**Background**
Contract sowers and farmers need to seed and fertilise land that is too wet, steep or planted for a tractor. They need an agricultural seeding quadcopter drone. We build light electric farm machines and sell through dealers, who train the operators and do the repairs.

**Goals**
- Carry 16 kg. The 12 litre container holds that much dense fertiliser, or 9 kg of wheat.
- Meter wheat at 1 to 6 kg a minute. Pass grains up to 5 mm thick. Cover a 3.5 m strip from 4 m up.
- Hover fully loaded for 0.13 hours on one pack, drawing 4.8 kW.
- Hold a planned line within 0.1 m, and know the heading while standing still.
- One person, without tools, refills it through an opening of at least 100 x 170 mm, changes the pack, and removes the seeding gear for cleaning.

**Constraints**
- 3,000 a year. Tools must pay back within two years' sales, and final assembly uses hand tools only.
- Works cost below €4,500 with one pack.
- 22 kg ready to fly without seed, 38 kg loaded.
- At most 2.25 m square with the rotors turning. For transport, 1.45 m square and 550 mm high.
- Only the landing gear may come within 45 mm of the ground.
- Survive level landings and rebounds of 3 g, fully loaded.
- Works outdoors in drizzle, seed dust and fertiliser dust, up to 40 °C.
- Packs are 44.4 V, to suit the dealers' chargers.
- Outside the sowing season dealers fit a spray kit. Its four rotary atomisers stay on the aircraft, one under each rotor. Each has a 32 mm body with a 12 mm spigot and two M3 threads 22 mm apart, and is 62 mm long below its mounting face.

The designer's answer:

**What 38 kg asks of four rotors**

Each rotor carries 38 x 9.81 / 4 = 93 N in hover. Ideal hover power is T^1.5 / √(2ρA). A rotor of 457 mm radius needs about 720 W, or 2.9 kW for four. At about 60% overall efficiency that makes the 4.8 kW of the brief. A 381 mm rotor would need 457/381 = 1.2 times as much, 5.8 kW. Four-fifths of an 800 Wh pack would then last 0.11 hours, which is too short.

With 457 mm rotors and motor axes 1,104 mm apart, neighbouring discs clear each other by 190 mm, and the aircraft measures 2,018 mm over its discs.

**Folding blades on fixed arms**

Folding arms would pack smallest, but they put a hinge and a latch in the path of every newton of lift. Folding only the blades inward leaves about 1.3 m square, inside the 1.45 m allowed. So the arms are fixed. Each blade turns on a 12 mm steel bush between PTFE washers, and an O-ring holds it where it is put.

**Seed above the frame, spreader below**

A container slung under the frame would be simple to swap. The bottom plate lies 266 mm up and the spreader's inlet lies at 215 mm, which leaves 51 mm. Twelve litres over the container's plan of about 0.09 m² need about 133 mm. So the container sits on top, and its funnel passes through the frame. The ASA canopy holds about 8.5 litres and the HDPE funnel about 3.5.

Keels under the hopper set its load down on the top plate. The battery stands upright behind the container, and the electronics sit in the nose, which offsets a part of its weight.

**Metering by volume, spreading by air**

A sliding gate is cheaper, but its flow changes with seed level and vibration. A 50 mm roller with eight flutes delivers a set volume: 8 flutes x 102 mm² x 101 mm = 82 cm³ a turn. At 10 to 120 rpm that is 0.6 to 7.4 kg of wheat a minute. The gear motor gives 1 N m, which is 40 N at the roller's rim, and a current limit at 1.6 N m detects jams. Equal gears of 36 teeth also drive an agitator above the roller.

A spinning disc would throw seed all round at the height of the legs. A ducted fan blows it aft instead, and four vanes split the stream into five jets. The duct's roof falls 1 in 5 so that the jets pass under the battery's connector.

**Aluminium arms, for the price**

At full thrust a rotor gives 175 N. On the longer rear arm it acts 660 mm from the clamp's edge, a moment of 116 N m. A 40 x 1.5 mm tube has a section modulus of 1,680 mm³, so the stress is 69 MPa, against a yield strength of about 240 MPa. The index holes inside the clamp can treble it locally, so their fatigue life has to be worked out. A 30 mm tube would see 127 MPa and have only 41% of the stiffness.

Carbon tubes would save about 0.5 kg over the four arms. The cost limit decides against them, and against carbon frame plates. The tubes are sawn and drilled, and the 7075 plates are laser-cut. The antenna cables run outside the rear tubes, so these have no cable holes where they bend most.

**Direct drive in a draining motor**

Hover at 38 kg takes about 4.3 N m at 2,350 rpm. The motor is rated at 4.9 N m with an 8 N m peak. At 85 rpm per volt it can reach 3,770 rpm unloaded on 44.4 V, which leaves 15% for losses at the 3,200 rpm of full thrust. No reducer is needed, but full thrust on a drained pack has to be worked out.

Two sealed 6001 bearings carry the 175 N thrust, and one alone may take about 1.2 kN axially. Vanes in the bell pull air through the windings, and water leaves under its rim. The controller lies in the pod below, against a pedestal of the cast mount that carries off its heat.

**Legs for a 3 g landing**

Each leg takes about 300 N at 3 g, 217 mm out from its pad. Neglecting the tie between the legs, that is 65 N m on a 25 x 30 x 2 mm box tube. With 1,520 mm³ in that direction the stress is 43 MPa, against roughly 100 MPa for weld-softened 6061. A tube ties each left leg to its right one and takes most of the spreading force off the bottom plate.

**Which tools 3,000 a year can pay for**

Pod parts come in fours, so 12,000 a year justify die-casting the mounts, bases and bells in A380 and moulding the shells. Machining is kept to their seats, mating faces and screw holes. Castings and mouldings get draft and even walls. Clamps, rails and feeder walls are sawn from extrusions, where a cheap die gives the whole section. Frame plates need no form tool. Gaskets are die-cut foam, 2 mm thick and squeezed to 1.3 mm.

Motor windings, magnets, cells, fan, gear motor, antennas, radar and connectors are bought.

**Carrying 108 A to the arms**

4,800 W at 44.4 V is 108 A. A floating blade connector rated at 150 A meets the pack, and two 25 mm² leads run to M6 terminals in the nose. Each arm gets two AWG10 wires and a CAN pair inside its tube, held by rubber bushes at both ends. The arm feeds have no fuses of their own, because one blown fuse would drop the aircraft. That leaves the fire risk of a short, which drops the aircraft anyway. So each arm's plus wire must get a fuse at the power board, sized to carry full thrust and to blow before the wire burns. That need is missed so far: the fuse's rating for about 70 A at full thrust, its breaking capacity against a shorted pack and its place on the board have to be worked out.

**Building it and getting back in**

Screw rails and posts to the bottom plate, then the legs, which are welded in pairs beforehand. Add tray and power board. Build and wire each arm on the bench, lay it into its lower clamp, and bolt the top plate and upper clamps down. The container's pins, cradle, tail and flight controller follow, then hopper, spreader, covers, propellers and battery.

In the field a turn button frees the lid, and a spring catch frees the pack. One plug and two clevis pins release the spreader, and the hopper runs empty. Screws would tie the container to a tool, and hand screws could shake loose. So it drops over four pins, each with a spring clip, and a rubber-faced washer under the clip takes up the play. With the spreader off and the clips drawn, the canopy lifts off, then the hopper.

**Check against the brief**

- Payload 16 kg: missed within the 38 kg limit. The motors would need about 4.5 N m each of their rated 4.9, too close to call before a heat test.
- Container 12 litres, 9 kg of wheat: not shown. The estimated 8.5 + 3.5 litres make 12 only when filled up to the lid, and poured seed may leave corners empty. If a measured fill falls short, the canopy must grow. Wheat never uses the full payload.
- Wheat rate: by geometry 0.6 to 7.4 kg a minute. For 6 kg the flutes must fill to 81%, which is to be tested.
- 5 mm grain: to be tested. On a land of the roller it pushes the rubber lip back 4.5 mm, and there is 5.5 mm behind it.
- 3.5 m strip: to be tested; I expect about 4 m.
- 22 kg empty, 38 kg loaded: missed. The pieces and wire come to an estimated 24.4 kg, in part the price of aluminium. Loading 13.6 kg keeps it at 38 kg. Carbon tubes would win back only 0.5 of the 2.4 kg, so I ask the buyer: will 24.4 kg empty and 13.6 kg of load do, or may a lighter airframe cost more?
- 4.8 kW and 0.13 hours: missed at full payload. 4.8 x (40.4/38)^1.5 = 5.3 kW, which gives 0.12 hours, so the airframe must get lighter. At 38 kg both should hold, but by under 3% on an estimated efficiency, which is to be tested.
- Line and heading: to be tested. Two satellite antennas 533 mm apart give the heading.
- Filling opening: met, at least 111 x 190 mm for the 100 x 170 asked.
- Work without tools: met for refilling, the pack, the spreader and the container, which four pins hold with spring clips.
- Flying size: met, 2,018 of 2,250 mm. Transport: met, about 1.3 of 1.45 m square and 488 of 550 mm high.
- Ground gap: met, 55 mm under the duct, where 45 is the least.
- 3 g landing: the leg holds by calculation. Welds, plate and, for the rebound, the battery's catch are to be calculated too, then tested.
- Weather and dust: to be tested. Housings are gasketed or drained, but varnish for the boards isn't specified yet.
- Up to 40 °C: not shown. The heat of motors, controllers and pack has to be worked out.
- 44.4 V packs and atomisers: met, with 12 cells in series, and in each pod's floor a 12.2 mm hole and two for M3, 22 mm apart.
- Final assembly with hand tools: met, with screws, plugs and pins. Welding, soldering and pressing are done beforehand.
- Cost and tool payback: not costed. Both sums, against €4,500 and two years' sales, must be done before tools are ordered. Aluminium arms and plates, extrusions and shared tools serve them.

Two weak spots remain. The airframe has estimated resonances at 29 and 37 Hz, within the rotors' working range, so the bells are balanced to G6.3 and the blades paired within 20 g mm. The shaking that remains has to be worked out, and the arms stiffened if it is too much. The blades are nylon, and with glass fibre they would have an estimated strength factor of only about 2 at full thrust when damp. Both need tests before the first flight with seed. A broken blade can hit someone, so the blades are moulded in a stronger, carbon-filled nylon, which costs more. Their damp strength and fatigue life have to be worked out, then proved on a guarded stand before any flight.

Not yet in the model that follows:
- Arm fuses: no release without them.
- Varnish for the boards: to be specified before the weather test.
- Weight: release waits for the buyer's answer.

design.py (build123d, millimetres) builds the pieces and their assembly, and ends with product, the parts list, where each made piece names the folder of its shop programs. Its other words: bodies: what moves as one, the first standing still; joins: how the copies of a body hold; joints: a tree, each at 0 in the pose drawn; flexible: thin and springy; stops: copies that meet at the end of a range; couples: gears, screws, belts and cables; order: each copy with the way it comes from, and how far; show: about six seconds of the product at work; limbs: a latch, tab or flap that bends as part of its piece; carries: the load of its use; yearly: how many are made in a year; spec: the ratings, loads, sizes and flows of such a product; drives: what moves each axis; tools: tool points with their payload; balances: it walks, flies, swims or balances; harnesses: wires and cables with their ends, holds and runs, cut to length. Part 1 of 4:

FILE: design.py
"""Agricultural seeding quadcopter with roller metering and an air-jet spreader. The nose points to +y.

It lifts 16 kg; its 12 litres hold that much of a dense fertiliser, or 9 kg of wheat.
"""
import math
from collections import defaultdict, namedtuple
from functools import cache

from build123d import *


# A drilled hole: mouth, direction, diameter, depth, and length of thread if it is tapped.
Drilling = namedtuple("Drilling", "at along d depth thread", defaults=(0,))
UP, DOWN, RIGHT, LEFT, FORE, AFT = (0, 0, 1), (0, 0, -1), (1, 0, 0), (-1, 0, 0), (0, 1, 0), (0, -1, 0)
SIDES = (1, -1)
PITCH = {3: 0.5, 4: 0.7, 5: 0.8, 6: 1, 12: 1}
CLEAR = {3: 3.4, 4: 4.5, 5: 5.5, 6: 6.4}
PILOT = 2.4  # for 2.9 mm thread-forming screws
WALL = 2.5
THIN = 2
GASKET_T, GASKET_GAP = 2, 1.3  # foam, squeezed 35%


def about_y(half):
    """Points, and their mirror images on the -x side."""
    return [*half, *[(-p[0], *p[1:]) for p in reversed(half)]]


def about_x(half):
    """Points, and their mirror images across the x axis."""
    return [*half, *[(p[0], -p[1], *p[2:]) for p in reversed(half)]]


def polar(r, angle):
    return r * math.cos(math.radians(angle)), r * math.sin(math.radians(angle))


def lean(height, draft):
    return abs(height) * math.tan(math.radians(draft))


# ---- Layout
MOTOR_XY = 552
ARM_Z = 295
FRONT_SWEEP, REAR_SWEEP = 35, 55
FRONT_SEAT, REAR_SEAT = 520, 695  # motor axis to the middle of the root clamp
# hand: 1 turns anticlockwise from above; parked: where the propeller stands
Arm = namedtuple("Arm", "x y heading seat hand parked")
ARMS = [Arm(MOTOR_XY, MOTOR_XY, FRONT_SWEEP, FRONT_SEAT, 1, 92.5),
        Arm(-MOTOR_XY, MOTOR_XY, 180 - FRONT_SWEEP, FRONT_SEAT, -1, 142),
        Arm(-MOTOR_XY, -MOTOR_XY, 180 + REAR_SWEEP, REAR_SEAT, 1, 21),
        Arm(MOTOR_XY, -MOTOR_XY, -REAR_SWEEP, REAR_SEAT, -1, 120.5)]

# ---- Arms
TUBE_D, TUBE_WALL = 40, 1.5
TUBE_START, TUBE_PAST = 27, 37  # from the motor axis; past the middle of the clamp
SEAT_PLAY = 0.04
SPLIT = 0.5  # half the gap that a clamp's screws draw shut
CLAMP_L, CLAMP_W, CLAMP_H, CLAMP_COLUMN = 70, 60, 27, 9
CLAMP_BOLTS = about_y(about_x([(25, 25.5)]))
CLAMP_HOLES = [*[Drilling((x, y, CLAMP_H), DOWN, CLEAR[4], CLAMP_H + 2) for x, y in CLAMP_BOLTS],
               Drilling((0, 0, CLAMP_H), DOWN, 4, 12, 10)]
INDEX_HOLE, INDEX_WASHER_T = 4.2, 1.8  # the index screws end within the tube's wall
GRIP_BORE, GRIP_DROP, GRIP_DEPTH, GRIP_T = 10, 10, 14, 4  # where a tube bush holds the leads
ANTENNA_AT, COAX_TIE = 498, 590
MAST_D, MAST_FOOT, MAST_TOP = 24, 46, 112
WHIP_D, WHIP_TOP, WHIP_END = 18, -36, -130
MAST_GRIP, ANTENNA_GRIP = 0.02, 0.08  # under the tube's size, and the antennas'
MAST_GROOVE, WHIP_GROOVE, KEY_W, KEY_DEPTH = 59.5, -43, 2.4, 1.2  # a rib of the clamp lies in each antenna's groove
MAST_EARS = [(24.5, 53), (21.5, -29)]

# ---- Centre frame; outlines are (x, y, corner radius)
PLATE_T = 2
FLOOR_Z, CEILING_Z = ARM_Z - CLAMP_H, ARM_Z + CLAMP_H
BELLY_Z, DECK_Z = FLOOR_Z - PLATE_T, CEILING_Z + PLATE_T
PLATE_FRONT = [(148, -35, 6), (205, 5, 6), (183, 62, 12), (154, 104, 20), (152, 200, 20), (178, 247, 6),
               (138, 305, 6), (98, 298, 10), (90, 388, 14), (58, 414, 14)]
TOP_PLATE = about_y([(88, -300, 8), (108, -262, 12), (108, -126, 8), (138, -118, 8), *PLATE_FRONT])
BOTTOM_PLATE = about_y([(93, -175, 4), (93, -240, 3), (108, -240, 3), (108, -172, 10), (116, -158, 10), (116, -44, 12), *PLATE_FRONT])
RAIL_W, RAIL_WEB, RAIL_FLANGE, RAIL_EDGE = 14, 2, 5, 8
TAIL_RAIL_AT, TAIL_RAIL_L, TAIL_RAIL_HOLES = (108, -120), 240, (-110, -72, 72, 110)
SIDE_RAIL_AT, SIDE_RAIL_L, SIDE_RAIL_HOLES = (150, 140), 110, (-45, 45)
POST_D = 10
HOPPER_POSTS = about_y([(36, -108), (122, 185)])
NOSE_POSTS = about_y([(86, 318), (42, 405)])
LEAD_CLIPS = [(-24, -90), (-114, -22), (-100, 105)]
NOSE_CLIP, ARM_CLIPS = (16, 232), about_y([(78, 150)])  # on the floor
COAX_SOCKETS, COAX_LANES = about_y([(124, -108), (124, -92)]), (94.5, 105)  # under the container

# ---- Landing gear
SKID_X, SKID_Y, SKID_L, SKID_W, SKID_T = 260, 40, 650, 30, 6
FOOT_T, FOOT_REACH = 3, 303  # reach: the middle of the skid to the middle of the leg's end
FOOT = about_x([(-72, -16, 4), (-26, -16, 8), (-10, -25, 8), (12, -25, 8), (26, -11, 8)])
FOOT_SCREWS = (-38, -61)
PAD_X, PAD_REACH, PAD_T = 92, 165, 5
PAD = about_x([(-39, -22, 6), (-17, -38, 6), (0, -38, 6), (24, -14, 6)])
PAD_SCREWS = about_x([(-31, -16), (-8, -30)])
LEG_W, LEG_H, LEG_WALL = 25, 30, 2
LEG_SPAN = (SKID_X - PAD_X, FOOT_REACH - PAD_REACH, BELLY_Z - PAD_T - SKID_T - FOOT_T)
LEG_L = math.hypot(*LEG_SPAN)
LEG_MITRE = math.degrees(math.acos(LEG_SPAN[2] / LEG_L))
LEG_VENT = 8  # foot and pad vent and drain the leg; skid and bottom plate cover the holes
TIE_D, TIE_WALL, TIE_SHARE = 16, 1.5, 1 / 3  # a tube ties left leg to right, a third of the way down
LEG_UNDER = Vector(*LEG_SPAN[:2], (LEG_L ** 2 - LEG_SPAN[2] ** 2) / LEG_SPAN[2]).normalized() * -1
TIE_END = Vector(PAD_X, PAD_REACH, BELLY_Z - PAD_T) + Vector(*LEG_SPAN[:2], -LEG_SPAN[2]) * TIE_SHARE + LEG_UNDER * LEG_W / 2
TIE_VENTS = [Drilling((s * 115, 0, -TIE_D / 2), UP, 3, 4) for s in SIDES]
SKID_HOLES = [Drilling((s * (FOOT_REACH + x), 0, SKID_T), DOWN, 5, SKID_T + 4, SKID_T + 2) for s in SIDES for x in FOOT_SCREWS]

# ---- Pod: x outward along the arm, origin where the motor's axis meets the arm's
MOUNT_TOP, MOUNT_DECK, MOUNT_D, MOUNT_WALL, MOUNT_FLANGE_T = 24, 20.5, 103, 2.6, 3
MOUNT_FLANGE = about_x([(-58, -28, 8), (-30, -52, 14), (21, -52, 2), (21, -23, 2), (70, -23, 6)])
COLLAR_END, COLLAR_BAND, COLLAR_R, SLEEVE_R, SADDLE_X, SADDLE_T = -88, -68, 25, 23.3, -34, 4.4
CAP_SCREWS = about_x([(-78, -28.5), (SADDLE_X, -27)])
EAR_W, EAR_ROOT, CAP_EAR, CAP_INDEX, CAP_INDEX_Z = 9.4, 0.7, -13.5, -78, -26.7
MOTOR_SCREWS = [polar(28, 45 + 90 * k) for k in range(4)]
ESC_Z, HEAT_PAD, HEAT_PAD_T = -2, (50, 68, -21, 21), 1
ESC = about_x([(-22, -35, 3), (11, -35, 2), (11, -45.5, 2), (47.5, -45.5, 7), (47.5, -25, 3), (73.5, -25, 5)])
ESC_INLET, ESC_PHASES, PHASE_HOLE = about_x([(10, 6)]), [(35, 14 * k) for k in (1, 0, -1)], 8
ESC_SCREWS = about_x([(-9.5, -29.5), (36, -29)])
BOWL_SCREWS, NOSE_SCREWS, NOSE_FOOT = about_x([(4, -41.5)]), about_x([(57, -33)]), -8
BOWL_PLAN = about_x([(-58, -28, 8), (-30, -52, 14), (83, -52, 50)])
BOWL_BAND = -25.5
BOWL_ROWS = [(-45, about_x([(-48, -22, 8), (-24, -43, 14), (54, -43, 41)])),
             (-62, about_x([(-24, -10, 8), (-11, -23, 12), (24, -23, 21)]))]
LENS_X, LENS_L, LENS_LOW, LENS_HIGH, WINDOW_L, WINDOW_LOW = -3, 47, -22, 6, 38, -17
NOSE_BACK, NOSE_LOW, NOSE_EAVE, NOSE_TOP, NOSE_SLOPE = 21.3, -21, 2.5, 18, 25
NOSE_RIB_W, NOSE_RIB_H = 26, 0.8
ATOMISER_D, ATOMISER_L, DISC_D = 32, 56, 54
ATOMISER_SCREWS = about_x([(0, -11)])
BOWL_DRAIN = (-19, 0)

# ---- Motor, in the pod's frame
BELL_D, BELL_RIM, BELL_TOP, BELL_PAD = 100, 30, 65, 67
BEARING_D, BEARING_W, SHAFT_D = 28, 8, 12  # 6001
BEARING_SEAT_D = BEARING_D - 0.01  # the tower's lip and the mount hold the rings both ways
LOWER_BEARING, UPPER_BEARING = 22.5, 46
BEARING_TOP, PILOT_FLOOR = UPPER_BEARING + BEARING_W, LOWER_BEARING - 0.2
SPACER_L = UPPER_BEARING - LOWER_BEARING - BEARING_W
TOWER_D, TOWER_TOP, LIP_D, BASE_WEB = 36, 56, 24, 27.2
STATOR_D, STATOR_Z, STATOR_H, END_TURNS = 86, 34, 22, 2.5
# The bell's vanes draw air in under its rim and through the windings, and throw it out under the edge of its roof.
ROOF_R, VENT_LOW, BELL_VANES, BELL_VANE_T = 45.7, 59.5, 12, 3.5
RING_D, RING_Z, RING_H, AIR_GAP = 95, 33, 24, 0.5
SPIGOT_D, SPIGOT_H, SHAFT_END, CENTRE_HOLE = 18, 3, 14.5, 2.5
HUB_SCREWS = [polar(16, 90 * k) for k in range(4)]

# ---- Propeller, from the bell's pad: about 95 N for 4.3 N m at 2350 rpm in hover, and 175 N for 8 N m at 3200 rpm
PIVOT, HUB_W, HUB_FLOOR, HUB_H, HUB_BLOCK, HUB_PLATE_T = 38, 28, 7, 21, 22, 4
HUB = about_y(about_x([(6, -23, 6), (12, -HUB_W / 2, 4.5), (PIVOT + 13, -HUB_W / 2, 13)]))
HUB_WELL, BUSH_D, WASHER_D, WASHER_T = 8, 12, 28, 1
ROOT_D, ROOT_PLAY = 30, 0.3
ROOT_T = HUB_H - HUB_FLOOR - 2 * WASHER_T - ROOT_PLAY
RING_BORE, RING_CORD, RING_GROOVE = 19, 4, 3  # the O-ring that gives the pivot its friction
HUB_TOP = HUB_H - 0.3  # the plate seats on the bushes
FOLD = 110
# from the pivot, leading edge, trailing edge, pitch angle, thickness
BLADE_ROWS = [(2, 13.6, -13.6, 0, 5.4), (20, 13.6, -13.6, 3, 5.9), (36, 16, -18, 13, 6.1), (56, 22, -33, 21, 6), (80, 27, -47, 23, 5.8),
              (112, 28, -46, 21.5, 5.5), (160, 27, -41, 18.5, 4.8), (230, 24, -34, 15.5, 4.1), (300, 20, -27, 13.5, 3.4),
              (365, 15.5, -21, 12, 2.8), (402, 12, -17.5, 11.5, 2.3), (419, 4, -15, 11, 1.8)]
BLADE_CAMBER, BLADE_LAND, BLADE_NECK = 0.1, 0.9, (20, 56)  # along the neck the solid oval root becomes an aerofoil
BLADE_RISE = 1  # the wing stands above its eye, so that its pull takes the lift's bending off the neck

# ---- Seed container: the canopy is its top, the hopper its funnel
RIM_Z, SHOULDER_Z, CROWN_Z, LID_Z = 350, 430, 459, 470
CANOPY = about_y([(96, -98, 8), (121, -127, 7), (144, -127, 6), (157, -14, 30), (160, 82, 30), (145, 154, 20), (80, 204, 14)])
CROWN_EDGE = [(97, -95, CROWN_Z), (113, -95, SHOULDER_Z), (76, 200, CROWN_Z)]
ROOF_FACET = [(76, 200, CROWN_Z - 3), (108, -95, SHOULDER_Z), (147, 152, SHOULDER_Z)]
STRIP_W, STRIP_END = 160, -56
MOUTH = about_y([(60, -40, 14), (56, 152, 14)])
MOUTH_TOP, SEAL_T = 463.6, 6  # the seal is squeezed 35%
LID = about_y([(79, -54, 4), (72, 168, 8)])
HINGE_Y, HINGE_Z, HINGE_X, RIB_PITCH, RIB_T, LID_OPEN = -66, 479, 65, 8, 3.4, 180
LID_RIBS = [*[(s * (HINGE_X + k * RIB_PITCH / 2), 10) for s in SIDES for k in SIDES], *[((k - 1.5) * RIB_PITCH, 165) for k in range(4)]]
HINGE_PIN_L, RIB_REST = 14, 26
BUTTON_Y, BUTTON_Z, BUTTON_W = 187, CROWN_Z + WALL, 17
TONGUE_END = BUTTON_Y - BUTTON_W / 2 - 2  # the lid's tongue swings past the open button
EAR_T, LIMITER_HOLE = 3, 7.5
CONTAINER_PIN_L, CONTAINER_WASHER_T = 38, 2.5
CONTAINER_CLIP_AT = RIM_Z + EAR_T + CONTAINER_WASHER_T + 0.85 - DECK_Z  # the clip's wire lies on the washer
CLIP_TURNS = (180, -38, 38, 180)  # each clip lies along the canopy's wall
HOPPER_KEEL, CROSS_KEEL = [(108, -70), (108, 130)], about_y([(70, 164)])
FEED_Y, SPOUT_Z, SPOUT_TOP, NECK_Z = 30, 215, 241, 326
SPOUT, NECK, OUTLET = (50.3, 42), (90, 108), (45, 27)  # half sizes
TRAY_EDGE = about_y([(140, -91, 22), (153, 190, 95)])
SEAM_GAP, SEAM_H, SEAM_T = 3.5, 6, 5  # foam between lip and canopy takes up their unlike shrinkage

# ---- Spreader. Its sections are drawn as (forward, up) from the roller's axis, those of the idle side as (aft, up)
ROLLER_Z, ROLLER_D, FLUTES, FLUTE_D, WHEEL_W = 149, 50, 8, 16, 25.2
MODULE, TEETH, GEAR_W, GEAR_HUB, BACKLASH = 1.5, 36, 8, 14, 0.25
CENTRES = MODULE * TEETH
FEED_HALF, FEED_LOW, FEED_HIGH, SIDE_T = 51, -32, SPOUT_Z - ROLLER_Z, 3
PORTS = [(39, FEED_LOW + 4.5), (39, FEED_HIGH - 4.5)]
THROAT, FEED_FACE, STAR_R, LIP_ROOM = 28, 31, 17, 8
HANGERS, HANGER_D, HANGER_X = about_y([(58, FEED_HIGH + 10)]), 6, 43  # with two pins pulled, the spreader comes off and the hopper runs empty
FLANGE_SCREWS = about_y(about_x([(28, -33.5)]))
FEED_BEARING_D, FEED_BEARING_W, JOURNAL_D, BARREL_D = 22, 7, 8, 10  # 608
FEED_SEAT_D, GEAR_BORE = FEED_BEARING_D - 0.06, JOURNAL_D - 0.08
BARREL_FLAT, JOURNAL_FLAT, SHAFT_HALF = 4.2, 3, FEED_HALF + SIDE_T
SHOULDER_X, CIRCLIP_X, GEAR_X = SHAFT_HALF - 0.4, SHAFT_HALF + FEED_BEARING_W + 0.3, SHAFT_HALF + FEED_BEARING_W + 2
CIRCLIP_D, CIRCLIP_T, GROOVE_W = 7, 0.9, 0.95  # DIN 6799
GEAR_COVER = [(-33.5, -35, 30), (87.5, -35, 30), (87.5, 30, 30), (30, 87.5, 30), (-33.5, 87.5, 30)]
DRIVE_PLATE = [(-44, -37, 5), (90, -37, 30), (90, 31, 30), (68, 64, 20), (68, 90, 14), (-68, 90, 14), (-68, 64, 8), (-44, 44, 20)]
IDLE_PLATE = [(45, -42, 5), (45, 44, 20), (68, 64, 8), (68, 86, 8), (-74, 86, 8), (-74, -42, 5)]
GEAR_POSTS, GEAR_ROOF = [(38, 36), (27, -26), (-24.5, 27)], GEAR_X - FEED_HALF + GEAR_HUB + 1  # the roof keeps the gears on
GEARMOTOR_SCREWS = [polar(14, 45 + 90 * k) for k in range(4)]
FEED_BOARD = about_y([(29.5, -30, 3), (29.5, 65, 3)])
FEED_BOARD_SCREWS, FEED_BOARD_Z = about_y([(25, -25.5), (25, 60.5)]), 14
FEED_BOARD_PEGS = [(-24.9, 47), (-24.9, -13.5)]
COVER_FRONT, COVER_BACK, BOARD_ROOF = -62, 33.5, 31
BOARD_COVER = [(COVER_BACK, -40, 6), (COVER_BACK, 71, 6), (COVER_FRONT, 71, 6), (COVER_FRONT, -40, 6)]
BOARD_COVER_EARS = [(COVER_BACK + 6, -8), (COVER_BACK + 6, 42), (COVER_FRONT - 6, -27), (COVER_FRONT - 6, 60)]
COMB_T, COMB_Z = 5, 19  # the foam that the leads pass; then each lead's place and hole
COMB_HOLES = {"Spreader": (47, 6), "Seed sensor": (31, 2.5), "Vibrator": (20, 2.5), "Gear motor": (3, 4), "Fan": (-13.5, 4)}
SENSOR_AT, VIBRATOR_AT, VIBRATOR_SPAN = (-25, 42), (18, 44), 32
DUCT_H = 31
DUCT_Z = ROLLER_Z + FEED_LOW - DUCT_H
DUCT_END, FAN_Y, FAN_D, FAN_L, FAN_LUG_X, FAN_LUG_T = -175, 105, 54, 48, 35.5, 1.6
DUCT = about_y([(97, DUCT_END - 10, 4), (50.5, -62, 40), (50.5, 55, 40), (32, FAN_Y + 3, 4)])
DUCT_EARS = about_y([(94, -160), (57.5, -55), (FAN_LUG_X, FAN_Y + 13)])
VANES = [((9, -62), (11, -128), (29, DUCT_END + 4)), ((28, -62), (33, -134), (67, DUCT_END + 4))]  # five jets: about 4 m of swath from 4 m up
VANE_T, DUCT_FALL = 2.2, 0.2  # the roof falls aft, so that the jets pass under the battery

# ---- Battery and tail
BATTERY_Y, BATTERY_LOW, BATTERY_SEAM, BATTERY_TOP, CRADLE_TOP = -221, 125, 395, 415, 372
BATTERY = about_y([(75, -40, 7), (88, -27, 7), (88, 40, 8)])
BATTERY_DRAFT, CRADLE_PLAY = 0.6, 0.5
PLUG = about_y([(26, -9, 2), (26, 9, 2)])
PLUG_SCREWS, PLUG_FLOAT, SOCKET_WALL = about_y([(34, 0)]), 0.7, 2.5  # the plug floats; the case's window locates the socket
WELL = about_y([(46, -18, 8), (46, 50, 3)])  # for the fingers: 31 under the handle, open to the front
POWER_BUTTON, POWER_BUTTON_D = (70, 24), 12
HANDLE_L, HANDLE_W, HANDLE_SCREW = 166, 22, 66
TAIL_Y, TAIL_T = -266, 4
TAIL_PLATE = about_y([(82, 0.5, 2), (82, 40, 4), (48, 44, 4), (40, 62, 4)])
BRACKET_X, BRACKET_W, BRACKET_H, BRACKET_FOOT, BRACKET_T, BRACKET_HOLES = 72, 12, 40, 25, 4, (16, 31)
CATCH_W, CATCH_LOW, CATCH_SCREWS = 78, 43, about_y([(24, 48)])
CATCH_T, CATCH_ROOT, CATCH_BEND, CATCH_STOP_T, CATCH_STOP_L = 1.6, 52, 7, 4, 30
CATCH_PLAY, THUMB_TAB = 2.5, 20  # the play takes up the tolerances of pack and cradle
LUG_W, LUG_REACH, LUG_TOP = 30, 52, 409  # on the battery's cap, behind the catch
LAMP_Z, LAMP_W, LAMP_H, LAMP_DEPTH = 23, 84, 25, 16
LAMP_SCREWS = about_y([(48, LAMP_Z - 13), (48, LAMP_Z + 13)])
LAMP_BOARD, LAMP_BOARD_SCREWS = about_y([(37, -8.5, 2), (37, 8.5, 2)]), about_y([(32, 0)])
LAMP_LEAD, LAMP_HOLE = (0, -282), 12

# ---- Nose
BOARD_T = 1.6
POWER_Y, POWER_Z = 338, 279
POWER_BOARD = about_y([(72, -50, 3), (72, 52, 8)])
POWER_SCREWS, POWER_STUDS = about_y([(66, -16), (64, 45)]), about_y([(10, -42)])
TRAY = about_y([(78, 280, 4), (78, 396, 14)])
TRAY_SCREWS = about_y([(50, 326), (50, 378)])  # from below: without them and the two front posts, the tray slides out with its board
FLIGHT_Y, DAMPER_H = 348, 8
FLIGHT_BOARD, FLIGHT_SCREWS = about_y([(52, -38, 4), (52, 38, 4)]), about_y(about_x([(47, -33)]))
HATCH = about_y([(46, 286, 8), (46, 307, 8)])  # reaches both terminal screws
NOSE_COVER, NOSE_COVER_H = about_y([(58, 222, 12), (74, 300, 40), (66, 397, 18)]), 36
NOSE_NUTS = about_y([(70, 238)])  # hold the cover's rear end down on its gasket
NOSE_EARS = NOSE_POSTS + NOSE_NUTS
ARM_PLUGS, BUS_PLUGS, BUS_ROW, LINK_PLUG, COAX_PLUGS = (58, -58, -33, 33), (54, -54, -33, 33, 18, -3), -6, -18, (20, 34)
TERMINAL_W, TERMINAL_H, RING_LUG_T, CONE_WASHER_T = 13, 9, 1.5, 1.5
TERMINAL_PINS, TERMINAL_DRILL = [(2.54 * i, 2.54 * j) for j in range(-2, 3) for i in range(-2, 3)], 1.6
TERMINAL_TOP = POWER_Z + BOARD_T + TERMINAL_H
BULKHEAD_T = 4  # the foam that shuts the tray's back; then x, z and size of the holes for signal leads
BULKHEAD_HOLES = {**{f"Arm {n}": (x, 302, 2) for n, x in enumerate(BUS_PLUGS[:4], 1)}, "Radar": (19, 307, 3), "Spreader": (0, 310, 6), "Battery": (-14, 307, 2)}
LAMP_LANE = -27
STANDOFF_L = 6
RADAR_Y, RADAR_Z, RADAR_SCREWS = 338, FLOOR_Z - STANDOFF_L, about_y([(33, 0)])


# ---- Features that many pieces share
def outline(corners, z=0, inset=0, plane=Plane.XY):
    """A sketch of an anticlockwise polygon with rounded corners, drawn in by inset."""
    arcs = []
    for k, corner in enumerate(corners):
        here = Vector(*corner[:2])
        come = (here - Vector(*corners[k - 1][:2])).normalized()
        go = (Vector(*corners[(k + 1) % len(corners)][:2]) - here).normalized()
        turn = math.atan2(come.cross(go).Z, come.dot(go))
        inward = Vector(-come.Y - go.Y, come.X + go.X).normalized()
        here += inward * inset / math.cos(turn / 2)
        r = max(corner[2] - math.copysign(1, turn) * inset, 0.4) if corner[2:] else 0
        reach = r * math.tan(abs(turn) / 2)
        arcs.append((here - come * reach, here + inward * math.copysign(r / math.cos(turn / 2) - r, turn), here + go * reach))
    with BuildSketch(plane.offset(z)) as sketch:
        with BuildLine():
            for k, arc in enumerate(arcs):
                if (arcs[k - 1][2] - arc[0]).length > 1e-6:
                    Line(arcs[k - 1][2], arc[0])
                if (arc[0] - arc[2]).length > 1e-6:
                    ThreePointArc(*arc)
        make_face()
    return sketch.sketch


def oblong(x0, x1, y0, y1, *radius):
    (x0, x1), (y0, y1) = sorted((x0, x1)), sorted((y0, y1))
    return [(x0, y0, *radius), (x1, y0, *radius), (x1, y1, *radius), (x0, y1, *radius)]


def strip(a, b, width):
    """The outline of a round-ended strip from a to b."""
    a, b = Vector(*a), Vector(*b)
    along = (b - a).normalized() * width / 2
    across = Vector(-along.Y, along.X)
    return [(p.X, p.Y, 0.45 * width) for p in (a - along - across, b + along - across, b + along + across, a - along + across)]


def prism(corners, z0, z1, draft=0, inset=0, mode=Mode.ADD, plane=Plane.XY):
    """An outline drawn from z0 to z1; with draft it narrows toward z1."""
    if draft:
        return loft([outline(corners, z0, inset, plane), outline(corners, z1, inset + lean(z1 - z0, draft), plane)], ruled=True, mode=mode)
    return extrude(outline(corners, z0, inset, plane), z1 - z0, dir=plane.z_dir, mode=mode)


def turned(profile, axis=Axis.Z, mode=Mode.ADD):
    """A profile of (radius, height) turned about an axis."""
    with BuildSketch(Plane.XZ if axis == Axis.Z else Plane.XY) as section:
        Polygon(*[p[::-1] if axis == Axis.X else p for p in profile], align=None)
    return revolve(section.sketch, axis, mode=mode)


def pegs(spots, z0, z1, d, draft=0, mode=Mode.ADD):
    """Round bosses, d across at z0; with draft they narrow toward z1."""
    ends = (d / 2, d / 2 - lean(z1 - z0, draft))[::1 if z1 > z0 else -1]
    with Locations(*[(x, y, (z0 + z1) / 2) for x, y in spots]):
        return Cone(*ends, abs(z1 - z0), mode=mode) if draft else Cylinder(d / 2, abs(z1 - z0), mode=mode)


def holes(spots, z0, z1, d, draft=0):
    return pegs(spots, z0, z1, d, draft, Mode.SUBTRACT)


def pilots(spots, mouth, floor):
    """Cored holes for thread-forming screws."""
    holes(spots, mouth, floor, PILOT + 0.1, 0.7)


def rod(at, along, d, length, mode=Mode.ADD):
    with BuildSketch(Plane(at, z_dir=along)) as section:
        Circle(d / 2)
    return extrude(section.sketch, length, mode=mode)


def drill(drillings):
    for h in drillings:
        rod(h.at, h.along, h.d - PITCH[h.d] if h.thread else h.d, h.depth, Mode.SUBTRACT)
        if h.thread:
            rod(h.at, h.along, h.d, h.thread, Mode.SUBTRACT)


def flatted(d, flat, z=0, play=0.0):
    """The section of a bore with a flat toward +y."""
    with BuildSketch(Plane.XY.offset(z)) as section:
        Circle(d / 2 + play)
        with Locations((0, flat + play + d / 2)):
            Rectangle(d, d, mode=Mode.SUBTRACT)
    return section.sketch


CENTRE = [(0, 0)]
CUT = Mode.SUBTRACT


# ---- Centre frame
def pod_frame(arm):
    return Pos(arm.x, arm.y, ARM_Z) * Rot(0, 0, arm.heading)


def seat_spots(spots):
    """Points of a root clamp, in plan, for all four arms."""
    return [tuple((pod_frame(arm) * Pos(x - arm.seat, y)).position)[:2] for arm in ARMS for x, y in spots]


def rail_spots(at, spots):
    return about_y([(at[0] - RAIL_EDGE, at[1] + y) for y in spots])


RAIL_SCREWS = rail_spots(TAIL_RAIL_AT, TAIL_RAIL_HOLES) + rail_spots(SIDE_RAIL_AT, SIDE_RAIL_HOLES)
CRADLE_SCREWS = rail_spots(TAIL_RAIL_AT, TAIL_RAIL_HOLES[:2])
LEG_SCREWS = [(sx * (PAD_X + x), SKID_Y + sy * PAD_REACH + y) for sx in SIDES for sy in SIDES for x, y in PAD_SCREWS]
BRACKET_NUTS = about_y([(BRACKET_X, TAIL_Y - TAIL_T - BRACKET_HOLES[0])])
RADAR_SPOTS = [(x, RADAR_Y + y) for x, y in RADAR_SCREWS]
DAMPER_SPOTS = [(x, FLIGHT_Y + y) for x, y in FLIGHT_SCREWS]
CLINCH_HOLE = {3: 4.2, 4: 5.4}


def tapped_through(spots, d, thickness):
    return [Drilling((x, y, thickness), DOWN, d, thickness + 4, thickness + 2) for x, y in spots]


def make_top_plate():
    with BuildPart() as plate:
        prism(TOP_PLATE, 0, PLATE_T)
        prism(oblong(-NECK[0], NECK[0], FEED_Y - NECK[1], FEED_Y + NECK[1], 18), 0, PLATE_T, inset=-1.5, mode=CUT)
        prism([(x, y + BATTERY_Y, r) for x, y, r in BATTERY], 0, PLATE_T, inset=-3, mode=CUT)
        prism(HATCH, 0, PLATE_T, mode=CUT)
        prism(oblong(-62, 62, 168, 206, 12), 0, PLATE_T, mode=CUT)  # lightening window
        holes(seat_spots(CLAMP_BOLTS + CENTRE) + RAIL_SCREWS + HOPPER_POSTS + NOSE_POSTS, 0, PLATE_T, CLEAR[4])
        holes(BRACKET_NUTS + NOSE_NUTS, 0, PLATE_T, CLINCH_HOLE[4])
        holes(DAMPER_SPOTS, 0, PLATE_T, CLINCH_HOLE[3])
        holes([LAMP_LEAD], 0, PLATE_T, LAMP_HOLE)
        holes(COAX_SOCKETS, 0, PLATE_T, 6.5)
    return plate.part


def make_bottom_plate():
    with BuildPart() as plate:
        prism(BOTTOM_PLATE, 0, PLATE_T)
        prism(about_y([(76, -62, 16), (76, 124, 16), (44, 132, 8), (44, 222, 16)]), 0, PLATE_T, mode=CUT)  # funnel and leads
        holes(seat_spots(CENTRE) + RAIL_SCREWS + HOPPER_POSTS + NOSE_POSTS, 0, PLATE_T, CLEAR[4])
        holes(seat_spots(CLAMP_BOLTS), 0, PLATE_T, CLINCH_HOLE[4])
        holes([*RADAR_SPOTS, *LEAD_CLIPS, NOSE_CLIP, *ARM_CLIPS], 0, PLATE_T, CLINCH_HOLE[3])
        holes(TRAY_SCREWS, 0, PLATE_T, CLEAR[3])
        holes(LEG_SCREWS, 0, PLATE_T, CLEAR[5])
        holes([(0, POWER_Y)], 0, PLATE_T, 8)  # clears the gate mark of the tray
    return plate.part


def rail_section():
    inner = CLAMP_H - RAIL_FLANGE
    return outline(about_x([(0, -CLAMP_H, 0.5), (RAIL_W, -CLAMP_H, 0.5), (RAIL_W, -inner, 0.5), (RAIL_WEB, -inner, 2)]), plane=Plane.YZ)


def rail_holes(spots):
    return [Drilling((x, RAIL_EDGE, s * CLAMP_H), (0, 0, -s), 4, RAIL_FLANGE + 4, RAIL_FLANGE + 2) for x in spots for s in SIDES]


def rail(length, spots):
    with BuildPart() as channel:
        extrude(rail_section(), length / 2, both=True)
        drill(rail_holes(spots))
    return channel.part


def make_tail_rail():
    return rail(TAIL_RAIL_L, TAIL_RAIL_HOLES)


def make_side_rail():
    return rail(SIDE_RAIL_L, SIDE_RAIL_HOLES)


POST_HOLES = [Drilling((0, 0, s * CLAMP_H), (0, 0, -s), 4, 13, 10.5) for s in SIDES]


def make_frame_post():
    with BuildPart() as post:
        Cylinder(POST_D / 2, 2 * CLAMP_H)
        drill(POST_HOLES)
    return post.part


def clamp_section():
    half, ring = CLAMP_W / 2, TUBE_D / 2 + WALL
    with BuildSketch(Plane.YZ) as section:
        add(outline(oblong(-half, half, SPLIT, CLAMP_H, 1)))
        Circle((TUBE_D + SEAT_PLAY) / 2, mode=CUT)
        with BuildSketch(mode=CUT) as voids:
            for s in SIDES:
                add(outline(oblong(s * 8, s * (half - CLAMP_COLUMN), SPLIT + WALL, CLAMP_H - WALL)))
            Circle(ring, mode=CUT)
            fillet(voids.vertices(), 0.6)
    return section.sketch


def make_arm_clamp():
    with BuildPart() as clamp:
        extrude(clamp_section(), CLAMP_L / 2, both=True)
        drill(CLAMP_HOLES)
    return clamp.part


# ---- Arms
def tube_holes(seat):
    """Index holes under the clamps; those of the antenna clamp lie on the neutral axis."""
    index = [Drilling((x, 0, s * TUBE_D / 2), (0, 0, -s), INDEX_HOLE, 7) for x in (CAP_INDEX, -seat) for s in SIDES]
    return index + [Drilling((-ANTENNA_AT, s * TUBE_D / 2, 0), (0, -s, 0), INDEX_HOLE, 7) for s in SIDES if seat == REAR_SEAT]


def arm_tube(seat):
    with BuildPart() as tube:
        with BuildSketch(Plane.YZ.offset(-seat - TUBE_PAST)):
            Circle(TUBE_D / 2)
            Circle(TUBE_D / 2 - TUBE_WALL, mode=CUT)
        extrude(amount=seat + TUBE_PAST - TUBE_START)
        drill(tube_holes(seat))
    return tube.part


def make_front_arm_tube():
    return arm_tube(FRONT_SEAT)


def make_rear_arm_tube():
    return arm_tube(REAR_SEAT)


def make_tube_bush():
    """Shuts a tube's end and grips the leads, which go in through its slit: z into the tube, y up."""
    r = TUBE_D / 2 - TUBE_WALL
    with BuildPart() as bush:
        turned([(r - 2, -1.5), (r + 1, -1.5), (r + 1, 0), (r + 0.3, 0), (r + 0.1, GRIP_DEPTH - 1), (r - 0.6, GRIP_DEPTH), (0, GRIP_DEPTH),
                (0, GRIP_DEPTH - GRIP_T), (r - 2.3, GRIP_DEPTH - GRIP_T)])
        holes([(0, -GRIP_DROP)], GRIP_DEPTH - GRIP_T, GRIP_DEPTH, GRIP_BORE)  # the knife slit is left out
    return bush.part


MAST_SLEEVE = [(WHIP_D / 2 + WALL, -48), (WHIP_D / 2 + WALL, -38), (19, -22), (19, 50), (MAST_D / 2 + WALL, 56), (MAST_D / 2 + WALL, 64)]


def mast_form(inset):
    """The cross-shaped holder: x along the arm, y up."""
    profile, r = [(x - inset, y - math.copysign(inset, y)) for x, y in MAST_SLEEVE], TUBE_D / 2 + WALL - inset
    with BuildPart() as form:
        turned([(0, profile[0][1] - 0.7), *profile, (0, profile[-1][1] + 0.8)], Axis.Y)
        turned([(0, inset - 29.3), (r, inset - 28), (r, 28 - inset), (0, 29.3 - inset)], Axis.X)
    return form.part


def antenna_seat(d, groove):
    r = (d - ANTENNA_GRIP) / 2
    return [(r, groove - 4.4), (r, groove - KEY_W / 2), (r - KEY_DEPTH, groove - KEY_W / 4), (r - KEY_DEPTH, groove + KEY_W / 4), (r, groove + KEY_W / 2), (r, groove + 5.6)]


def make_antenna_clamp():
    whip, mast = antenna_seat(WHIP_D, WHIP_GROOVE), antenna_seat(MAST_D, MAST_GROOVE)
    plain, bossed, low, skin = MAST_EARS, [(-x, y) for x, y in MAST_EARS], MAST_SLEEVE[0][1] - 1, TUBE_D / 2
    with BuildPart() as clamp:
        add(mast_form(0))
        split(bisect_by=Plane.XY.offset(SPLIT))
        for x, y in MAST_EARS:
            prism(strip((-x, y), (x, y), 10), SPLIT, SPLIT + WALL)
        pegs(bossed, SPLIT, 11, 6.4, 1)
        turned([(0, low), (whip[0][0], low), *whip[1:], (19 - WALL, -21.4), (19 - WALL, 49.2), *mast, (0, mast[-1][1])], Axis.Y, CUT)
        rod((-30, 0, 0), RIGHT, TUBE_D - MAST_GRIP, 60, CUT)
        pegs(CENTRE, skin + 0.5, skin - TUBE_WALL, INDEX_HOLE - 0.1, 2)  # keys it to the tube
        for s in SIDES:  # ways out for the coax
            prism(oblong(-30, 30, s * (skin - 1), s * (skin + 3.4)), 0, SPLIT + 1, mode=CUT)
        holes(plain, 0, 4, CLEAR[3])
        pilots(bossed, 0, 12)
    return clamp.part


# ---- Landing gear
def make_skid():
    with BuildPart() as skid:
        prism(oblong(-SKID_L / 2, SKID_L / 2, -SKID_W / 2, SKID_W / 2), 0, SKID_T)
        drill(SKID_HOLES)
    return skid.part


def make_leg():
    with BuildPart() as leg:
        with BuildSketch(Plane.YZ):
            RectangleRounded(LEG_W, LEG_H, 3)
            RectangleRounded(LEG_W - 2 * LEG_WALL, LEG_H - 2 * LEG_WALL, 3 - LEG_WALL, mode=CUT)
        extrude(amount=LEG_L, both=True)
        for s in SIDES:
            split(bisect_by=Plane((s * LEG_L / 2, 0, 0), z_dir=(*polar(-s, -LEG_MITRE), 0)))
    return leg.part


def make_leg_tie():
    with BuildPart() as tie:
        with BuildSketch(Plane.YZ):
            Circle(TIE_D / 2)
            Circle(TIE_D / 2 - TIE_WALL, mode=CUT)
        extrude(amount=SKID_X, both=True)
        for s in SIDES:
            split(bisect_by=Plane((s * TIE_END.X, 0, 0), z_dir=(s * LEG_UNDER.X, LEG_UNDER.Y, LEG_UNDER.Z)))
        drill(TIE_VENTS)
    return tie.part


def make_foot():
    with BuildPart() as foot:
        prism(FOOT, 0, FOOT_T)
        holes([(x, 0) for x in FOOT_SCREWS], 0, FOOT_T, CLEAR[5] + 0.5)
        holes(CENTRE, 0, FOOT_T, LEG_VENT)
    return foot.part


PAD_TAPS = tapped_through(PAD_SCREWS, 5, PAD_T)


def make_leg_pad():
    with BuildPart() as pad:
        prism(PAD, 0, PAD_T)
        holes(CENTRE, 0, PAD_T, LEG_VENT)
        drill(PAD_TAPS)
    return pad.part


# ---- Pod
MOUNT_TAPS = [*[Drilling((x, y, SPLIT), UP, 4, 11.5, 9.7) for x, y in CAP_SCREWS],
              *[Drilling((x, y, ESC_Z), UP, 3, 9.5, 7.5) for x, y in ESC_SCREWS],
              *[Drilling((x, y, SPLIT), UP, 3, 9.5, 7.5) for x, y in BOWL_SCREWS]]


def collar(end):
    """The sleeve round the tube, with its raised band."""
    turned([(0, COLLAR_END - 1.5), (COLLAR_R - 1.5, COLLAR_END), (COLLAR_R, COLLAR_END + 2), (COLLAR_R, COLLAR_BAND),
            (SLEEVE_R, COLLAR_BAND + 4), (SLEEVE_R, end), (0, end + 1.5)], Axis.X)


def mount_casting(stock=0.0):
    inner_bosses = [p for p in CAP_SCREWS if p[0] == SADDLE_X]
    with BuildPart() as mount:
        collar(-40)
        split(bisect_by=Plane.XY.offset(SPLIT))
        pegs(CENTRE, SPLIT, MOUNT_TOP + stock, MOUNT_D, 3)
        prism(MOUNT_FLANGE, SPLIT, SPLIT + MOUNT_FLANGE_T, 3)
        prism(strip(CAP_SCREWS[0], CAP_SCREWS[-1], EAR_W), SPLIT, 15, 2)
        holes(CENTRE, SPLIT, MOUNT_DECK, MOUNT_D - 2 * MOUNT_WALL, 3)
        prism(strip(*inner_bosses, SADDLE_T), MOUNT_DECK, SPLIT, 2)
        for x, y in inner_bosses:
            prism(strip((x, y), (1.04 * x, 1.04 * y), EAR_W), MOUNT_DECK, SPLIT, 2)
        pegs(ESC_SCREWS, MOUNT_DECK, ESC_Z, 7.6, 2)
        for x, y in BOWL_SCREWS:
            prism(strip((x, y), (x, math.copysign(46, y)), 7.4), MOUNT_DECK, SPLIT, 2)
        rod((COLLAR_END - 3, 0, 0), RIGHT, TUBE_D + SEAT_PLAY, 3 - COLLAR_END - TUBE_START, CUT)
        holes(CENTRE, MOUNT_DECK, MOUNT_TOP + 1, LIP_D + 0.4, 3)
        holes(ESC_PHASES, MOUNT_DECK, MOUNT_TOP + 1, PHASE_HOLE + 2.5, 4)
        prism(oblong(*HEAT_PAD, 3), SPLIT, ESC_Z + HEAT_PAD_T, 5, -0.5)
    return mount.part


def make_motor_mount():
    with BuildPart() as mount:
        add(mount_casting())
        holes(CENTRE, PILOT_FLOOR, MOUNT_TOP, BEARING_D + 0.2)  # the lower bearing is the motor's pilot
        holes(MOTOR_SCREWS, MOUNT_DECK, MOUNT_TOP, CLEAR[4])
        drill(MOUNT_TAPS)
    return mount.part


CAP_TAPS = [Drilling((CAP_INDEX, 0, CAP_INDEX_Z), UP, 4, 12, 10)]


def cap_casting():
    with BuildPart() as cap:
        collar(-28.5)
        split(bisect_by=Plane.XY.offset(-SPLIT), keep=Keep.BOTTOM)
        for x, y in CAP_SCREWS[:2]:
            prism(strip((x, y), (x, -y), EAR_W), -SPLIT, CAP_EAR, 2)
            fillet(cap.edges(Select.NEW), EAR_ROOT)
        pegs([(CAP_INDEX, 0)], -TUBE_D / 2, CAP_INDEX_Z, 10, 3)
        rod((COLLAR_END - 3, 0, 0), RIGHT, TUBE_D + SEAT_PLAY, -COLLAR_END, CUT)
        holes(CAP_SCREWS, CAP_EAR, -SPLIT, CLEAR[4], -3)
    return cap.part


def make_mount_cap():
    with BuildPart() as cap:
        add(cap_casting())
        drill(CAP_TAPS)
    return cap.part


def bowl_form(inset):
    (waist, waist_plan), (low, low_plan) = BOWL_ROWS
    with BuildPart() as form:
        loft([outline(BOWL_PLAN, SPLIT, inset), outline(BOWL_PLAN, BOWL_BAND + inset / 2, inset + lean(BOWL_BAND - SPLIT, 1.5)),
              outline(waist_plan, waist + inset / 2, inset), outline(low_plan, low + inset, inset * 0.45)], ruled=True)
    return form.part


def bowl_wells():
    """The hollows that the screw heads sink into."""
    with BuildPart() as wells:
        pegs(BOWL_SCREWS, SPLIT - THIN, BOWL_ROWS[-1][0], 6.6, -0.6)
        pegs(NOSE_SCREWS, NOSE_FOOT - THIN, BOWL_ROWS[-1][0], 6.6, -0.6)
    return wells.part


def lamp_window(play=0.0):
    low, half = WINDOW_LOW + play, WINDOW_L / 2 - play
    return [(LENS_X - half + 1.2, low, 2), (LENS_X + half - 1.2, low, 2), (LENS_X + half, SPLIT - play), (LENS_X - half, SPLIT - play)]


def make_pod_bowl():
    low = BOWL_ROWS[-1][0]
    with BuildPart() as bowl:
        add(bowl_form(0))
        with BuildPart(mode=CUT):
            add(bowl_form(THIN))
            holes(BOWL_SCREWS, SPLIT, low, 10, -0.6)
            holes(NOSE_SCREWS, NOSE_FOOT, low, 10, -0.6)
        add(bowl_wells(), mode=CUT)
        holes(BOWL_SCREWS + NOSE_SCREWS, NOSE_FOOT - 3, 1, CLEAR[3])
        holes(ATOMISER_SCREWS, low, low + 3, CLEAR[3])
        holes(CENTRE, low, low + 3, 12.2)
        holes([BOWL_DRAIN], low, low + THIN, 3)
        rod((-62, 0, 0), RIGHT, 2 * SLEEVE_R + 0.8, 10, CUT)
        prism(lamp_window(), 48, 55, mode=CUT, plane=Plane.XZ)
        prism(lamp_window(), -48, -55, mode=CUT, plane=Plane.XZ)
    return bowl.part


def make_pod_lens():
    """Lies on the bowl's side: y up, z outward."""
    with BuildPart() as lens:
        prism(oblong(-LENS_L / 2, LENS_L / 2, LENS_LOW, LENS_HIGH, 3), 0, THIN, 3)
        chamfer(lens.edges().group_by(Axis.Z)[-1], 0.8)
        prism([(p[0] - LENS_X, *p[1:]) for p in lamp_window(0.15)], 0, -1.2, 2)
    return lens.part


def nose_form(inset):
    out = inset - THIN - 0.9
    with BuildPart() as form:
        loft([outline(BOWL_PLAN, NOSE_LOW, out), outline(BOWL_PLAN, NOSE_EAVE - 0.6 * inset, out + 0.6),
              outline(BOWL_PLAN, NOSE_TOP - inset, NOSE_SLOPE - THIN + inset / 4)], ruled=True)
    return form.part


def make_pod_nose():
    with BuildPart() as nose:
        add(nose_form(-NOSE_RIB_H))
        prism(oblong(NOSE_BACK, 100, -NOSE_RIB_W / 2, NOSE_RIB_W / 2), NOSE_LOW, NOSE_TOP + 2, 4, mode=Mode.INTERSECT)
        add(nose_form(0))
        with BuildPart(mode=CUT):
            add(nose_form(THIN))
            holes(NOSE_SCREWS, NOSE_FOOT, NOSE_TOP, 6, -1)
        split(bisect_by=Plane((NOSE_BACK, 0, NOSE_TOP), z_dir=(1, 0, 0.02)))
        holes(CENTRE, SPLIT, NOSE_TOP + 1, MOUNT_D + 0.8, 3)
        pilots(NOSE_SCREWS, NOSE_FOOT, NOSE_FOOT + 14)
    return nose.part


# ---- Motor
BASE_PAD = 30.5
BASE_TAPS = [Drilling((x, y, MOUNT_TOP), UP, 4, 11, 9) for x, y in MOTOR_SCREWS]
BELL_TAPS = [Drilling((x, y, BELL_PAD), DOWN, 4, 10.5, 8.5) for x, y in HUB_SCREWS]


def base_casting(stock=0.0):
    r, tower, bore, low = BELL_D / 2, TOWER_D / 2 + stock, BEARING_SEAT_D / 2 - stock, MOUNT_TOP - stock
    taper = 1.4 * stock
    with BuildPart() as base:
        turned([(bore, low), (r, low), (r - 0.2, BASE_WEB), (22, BASE_WEB), (20.3, BASE_WEB + 1.5),
                (20, STATOR_Z + stock), (tower + taper, STATOR_Z + stock), (tower, TOWER_TOP + stock), (LIP_D / 2 - 1.4 * stock, TOWER_TOP + stock),
                (LIP_D / 2 - stock, BEARING_TOP - stock), (bore - taper, BEARING_TOP - stock)])
        pegs(MOTOR_SCREWS, BASE_WEB, BASE_PAD, 9.6, 4)
        holes(ESC_PHASES, low, BASE_WEB, PHASE_HOLE + 0.3 + 2 * lean(stock, 4), 4)
    return base.part


def make_motor_base():
    with BuildPart() as base:
        add(base_casting())
        holes(CENTRE, MOUNT_TOP, MOUNT_TOP + 1, BEARING_D + 1, 45)
        chamfer(base.edges().group_by(Axis.Z)[-1].sort_by(SortBy.RADIUS)[-1], 0.5)
        drill(BASE_TAPS)
    return base.part


BELL_NOSE_D, BELL_WEB = 16.6, 60


def bell_casting(stock=0.0):
    r, ring, bore, seat, eave = BELL_D / 2, RING_D / 2 + 0.02 - stock, SHAFT_D / 2 - stock, RING_Z + RING_H - stock, BELL_TOP - WALL
    with BuildPart() as vane_form:
        prism([(19, eave + 0.5), (19, BELL_WEB + 0.5), (ROOF_R - 1, VENT_LOW), (ROOF_R + 1, VENT_LOW - 0.5), (r - 1.3, VENT_LOW - 0.5), (r - 1.8, eave),
               (ROOF_R - 1, BELL_TOP - 0.6)], -BELL_VANE_T / 2, BELL_VANE_T / 2, plane=Plane.XZ)
    with BuildPart() as bell:
        turned([(bore, BEARING_TOP - stock), (BELL_NOSE_D / 2, BEARING_TOP - stock), (8.7, BELL_WEB - 1), (9.7, BELL_WEB), (20, BELL_WEB),
                (23, eave), (ROOF_R, eave), (ROOF_R - 0.1, BELL_TOP - 0.5), (ROOF_R - 0.6, BELL_TOP),
                (24.6, BELL_TOP), (23.75, BELL_TOP + 0.5), (23 - stock / 2, BELL_PAD + stock), (bore - stock, BELL_PAD + stock)])
        turned([(ROOF_R + 0.2, VENT_LOW), (ROOF_R + 0.4, seat), (ring - 1.2 * stock, seat), (ring, BELL_RIM), (r + 0.2, BELL_RIM),
                (r - 0.3, VENT_LOW - 0.5), (r - 0.8, VENT_LOW)])
        with PolarLocations(0, BELL_VANES, 180 / BELL_VANES):
            add(vane_form.part)
    return bell.part


def make_motor_bell():
    """Balanced to G6.3 with its magnets and shaft, by putty between the vanes."""
    with BuildPart() as bell:
        add(bell_casting())
        holes(CENTRE, BELL_PAD, BELL_PAD - 1, SHAFT_D + 1.2, 45)
        drill(BELL_TAPS)
    return bell.part


# From the threaded end: M12 x 1, relief, bearing seat, press seat of the bell, head.
SHAFT_PROFILE = [(5.3, SHAFT_END), (6, SHAFT_END + 0.7), (6, LOWER_BEARING - 0.5), (5.2, LOWER_BEARING - 0.5), (5.2, LOWER_BEARING + 1.5),
                 (6, LOWER_BEARING + 1.5), (6, BEARING_TOP), (6.02, BEARING_TOP + 0.3), (6.02, BELL_PAD), (SPIGOT_D / 2 - 0.03, BELL_PAD),
                 (SPIGOT_D / 2 - 0.03, BELL_PAD + SPIGOT_H - 0.5), (SPIGOT_D / 2 - 0.5, BELL_PAD + SPIGOT_H)]


def make_motor_shaft():
    with BuildPart() as shaft:
        turned([(0, SHAFT_END + CENTRE_HOLE), (lean(CENTRE_HOLE, 30), SHAFT_END), *SHAFT_PROFILE, (0, BELL_PAD + SPIGOT_H)])
    return shaft.part

def sleeve(bore, d, length):
    with BuildPart() as ring:
        pegs(CENTRE, 0, length, d)
        holes(CENTRE, 0, length, bore)
    return ring.part


OUTER_SPACER, INNER_SPACER = (24.5, BEARING_D - 0.2, SPACER_L), (SHAFT_D + 0.2, 16, SPACER_L)
BLADE_BUSH = (6.2, BUSH_D - 0.1, HUB_H - HUB_FLOOR)


def make_outer_spacer():
    return sleeve(*OUTER_SPACER)


def make_inner_spacer():
    return sleeve(*INNER_SPACER)


# ---- Propeller
PIVOTS = about_y([(PIVOT, 0)])
HUB_TOWER = oblong(-HUB_BLOCK, HUB_BLOCK, -11, 11, 10)


def make_propeller_hub():
    with BuildPart() as hub:
        prism(HUB, 0, HUB_FLOOR)
        prism(HUB_TOWER, HUB_FLOOR, HUB_TOP)
        holes(CENTRE, 0, SPIGOT_H + 0.5, SPIGOT_D)
        holes(HUB_SCREWS, 0, HUB_FLOOR, CLEAR[4])
        holes(HUB_SCREWS[::2], HUB_FLOOR, HUB_H, HUB_WELL)
        holes(PIVOTS, 0, HUB_FLOOR, 6)
    return hub.part


def make_hub_plate():
    with BuildPart() as plate:
        with BuildSketch() as plan:
            Rectangle(2 * PIVOT, 20)
            RectangleRounded(2 * HUB_BLOCK + 2, HUB_W - 4, 8)
            with Locations(*PIVOTS):
                Circle(WASHER_D / 2)
            fillet([v for v in plan.vertices() if abs(abs(v.Y) - 10) < 0.01], 3)
        extrude(amount=HUB_PLATE_T)
        holes(PIVOTS, 0, HUB_PLATE_T, CLEAR[6])
        holes(HUB_SCREWS[::2], 0, HUB_PLATE_T, HUB_WELL)
    return plate.part


def make_blade_bush():
    return sleeve(*BLADE_BUSH)


def aerofoil(station, lead, trail, angle, thickness, hand):
    chord, slope = lead - trail, math.tan(math.radians(angle))
    camber, swell = BLADE_CAMBER * max(chord - ROOT_D, 0), (thickness - BLADE_LAND) / 2
    oval = min(max((BLADE_NECK[1] - station) / (BLADE_NECK[1] - BLADE_NECK[0]), 0), 1)
    full = 0.5 + 0.46 * oval
    with BuildSketch(Plane((station, 0, BLADE_RISE * (1 - oval)), FORE, RIGHT)) as section:
        with BuildLine():
            top, under = [[(hand * (lead - f * chord), (lead - f * chord) * slope + s * BLADE_LAND / 2 + (camber + s * swell) * 4 / 3 * (0 < f < 1))
                           for f in (0, 0.04, full, 1)] for s in SIDES]
            Bezier(*top)
            Line(top[-1], under[-1])
            Bezier(*under[::-1])
            Line(under[0], top[0])
        make_face()
    return section.sketch


def blade(hand):
    """Fitted in pairs whose moments are matched within 20 g mm."""
    r, boss, half, web = ROOT_D / 2, RING_BORE / 2, ROOT_T / 2, ROOT_T / 2 - RING_GROOVE
    with BuildPart() as wing:
        revolve(outline([(0, -half), (boss - 0.2, -half), (boss, -web, 1), (r - 0.2, -web), (r, 0), (r - 0.2, web), (boss, web, 1), (boss - 0.2, half), (0, half)],
                        plane=Plane.XZ), Axis.Z)
        loft([aerofoil(*row, hand) for row in BLADE_ROWS])
        holes(CENTRE, -half, half, BUSH_D + 0.1)
        for s in SIDES:
            split(bisect_by=Plane((0.4 - r, 0, 0), z_dir=(1, 0, -s * lean(1, 0.6))))
    return wing.part


def make_blade_ccw():
    return blade(1)


def make_blade_cw():
    return blade(-1)


# ---- Seed container
def hipped(points, inset, top):
    """A block with a level top, cut on both sides by the facet through three points."""
    with BuildPart() as block:
        prism(oblong(-200, 200, -150, 230), RIM_Z, top - inset)
        for s in SIDES:
            a, b, c = [Vector(s * x, y, z) for x, y, z in points]
            normal = (b - a).cross(c - a).normalized() * s
            split(bisect_by=Plane(a - normal * inset, z_dir=normal), keep=Keep.BOTTOM)
    return block.part


@cache
def canopy_form(inset):
    with BuildPart() as form:
        prism(oblong(-200, 200, -150, 230), RIM_Z, SHOULDER_Z - inset)
        add(hipped(CROWN_EDGE, inset, CROWN_Z))
        add(hipped(ROOF_FACET, inset, CROWN_Z - 1))
        prism(oblong(-STRIP_W / 2, STRIP_W / 2, -120, STRIP_END, 4), CROWN_Z - WALL, LID_Z - inset, 3, inset)
        prism(CANOPY, RIM_Z, LID_Z + 1, 1.5, inset, Mode.INTERSECT)
    return form.part


def container_ears(z0, z1):
    for x, y in HOPPER_POSTS:
        prism(strip((x, y), (x, y + 9) if y < 0 else (x - math.copysign(6, x), y - 8), 16), z0, z1)


def hinge_holes(d):
    return [Drilling((s * (HINGE_X + RIB_PITCH), HINGE_Y, HINGE_Z), (-s, 0, 0), d, 2 * RIB_PITCH) for s in SIDES]


def canopy_moulding():
    with BuildPart() as canopy:
        add(canopy_form(0))
        container_ears(RIM_Z, RIM_Z + EAR_T)
        add(canopy_form(WALL), mode=CUT)
        holes(HOPPER_POSTS, RIM_Z, RIM_Z + EAR_T, LIMITER_HOLE)
        prism(MOUTH, CROWN_Z, MOUTH_TOP, 1.5, -WALL)
        prism(MOUTH, CROWN_Z - WALL - 1, MOUTH_TOP, 1.5, mode=CUT)
        for s in SIDES:
            prism(oblong(s * HINGE_X - 2, s * HINGE_X + 2, HINGE_Y - 6, HINGE_Y + 6, 1), LID_Z, HINGE_Z + 5, 1)
        pegs([(0, BUTTON_Y)], CROWN_Z, BUTTON_Z, 11, 2)
        pegs([(0, BUTTON_Y)], CROWN_Z - 1, BUTTON_Z - 8, 10, 1)
        holes([(0, BUTTON_Y)], BUTTON_Z - 8, BUTTON_Z, 5)
    return canopy.part


def make_canopy():
    with BuildPart() as canopy:
        add(canopy_moulding())
        drill(hinge_holes(3))
    return canopy.part


def lid_moulding():
    back = 2 * HINGE_Z - LID_Z  # the open lid lies on the canopy with the backs of its ribs
    with BuildPart() as lid:
        prism(LID, CROWN_Z, LID_Z, 1)
        fillet(lid.edges().group_by(Axis.Z)[-1], 2)
        prism(about_y([(19, CROWN_Z), (19, CROWN_Z + 1), (5, BUTTON_Z)]), -160, -TONGUE_END, plane=Plane.XZ)  # its ramps draw the lid onto the seal
        for x, end in LID_RIBS:
            with BuildPart():
                prism([(HINGE_Y - 4.4, HINGE_Z - 7.6), (LID[0][1] + 2.5, HINGE_Z - 7.6), (LID[0][1] + 2.5, LID_Z - 1), (end, LID_Z - 1),
                       (end - 3, LID_Z + 1 + end / 50), (HINGE_Y + RIB_REST, back), (HINGE_Y + 1, back), (HINGE_Y - 4, HINGE_Z + 7.6)],
                      x - 3, x + 3, plane=Plane.YZ)
                prism([(LID[0][1] + 0.2, LID_Z - 2.2), (LID[0][1] + 4, LID_Z - 2.2), (LID[0][1] + 4, HINGE_Z - 7), (LID[0][1], HINGE_Z - 7)],
                      x - 3, x + 3, plane=Plane.YZ)
                prism(oblong(x - RIB_T / 2, x + RIB_T / 2, -90, 190), LID_Z - 3, HINGE_Z + 13, 1, mode=Mode.INTERSECT)
        prism(LID, CROWN_Z, LID_Z - WALL, 1, WALL, CUT)
    return lid.part


def make_lid():
    with BuildPart() as lid:
        add(lid_moulding())
        drill(hinge_holes(3.2))
    return lid.part


def make_lid_seal():
    with BuildPart() as seal:
        prism(MOUTH, 0, SEAL_T, inset=-6)
        prism(MOUTH, 0, SEAL_T, inset=3, mode=CUT)
    return seal.part


BUTTON_T, BUTTON_RAMP, BUTTON_PIVOT, WAVE_H = 3.5, 2.4, 5, 0.5
BUTTON = strip((0, -9), (0, 2), BUTTON_W)


def make_turn_button():
    with BuildPart() as button:
        prism(BUTTON, BUTTON_RAMP, BUTTON_T, 3)
        prism(BUTTON, BUTTON_RAMP, 0, 58)
        prism(strip((0, -14), (0, -8), 2.6), BUTTON_T, 8, 2)
        holes(CENTRE, 0, BUTTON_T, BUTTON_PIVOT + 0.25)
    return button.part


def hopper_form(inset):
    def level(half_x, half_y, z, r):
        return outline(oblong(-half_x, half_x, FEED_Y - half_y, FEED_Y + half_y, r), z, inset)
    throat = SPOUT[1] + (NECK[1] - SPOUT[1]) * (SPOUT_TOP - SPOUT_Z) / (NECK_Z - SPOUT_Z)
    with BuildPart() as form:
        loft([level(SPOUT[0], SPOUT[1] + 0.4 * inset, SPOUT_Z + inset, 6), level(SPOUT[0] + 0.4, throat, SPOUT_TOP + 0.2 * inset, 8),
              level(NECK[0] + 0.2 * inset, NECK[1] + 0.2 * inset, NECK_Z + 0.7 * inset, 18),
              outline(TRAY_EDGE, RIM_Z - WALL + inset, 0.8 * inset)], ruled=True)
    return form.part
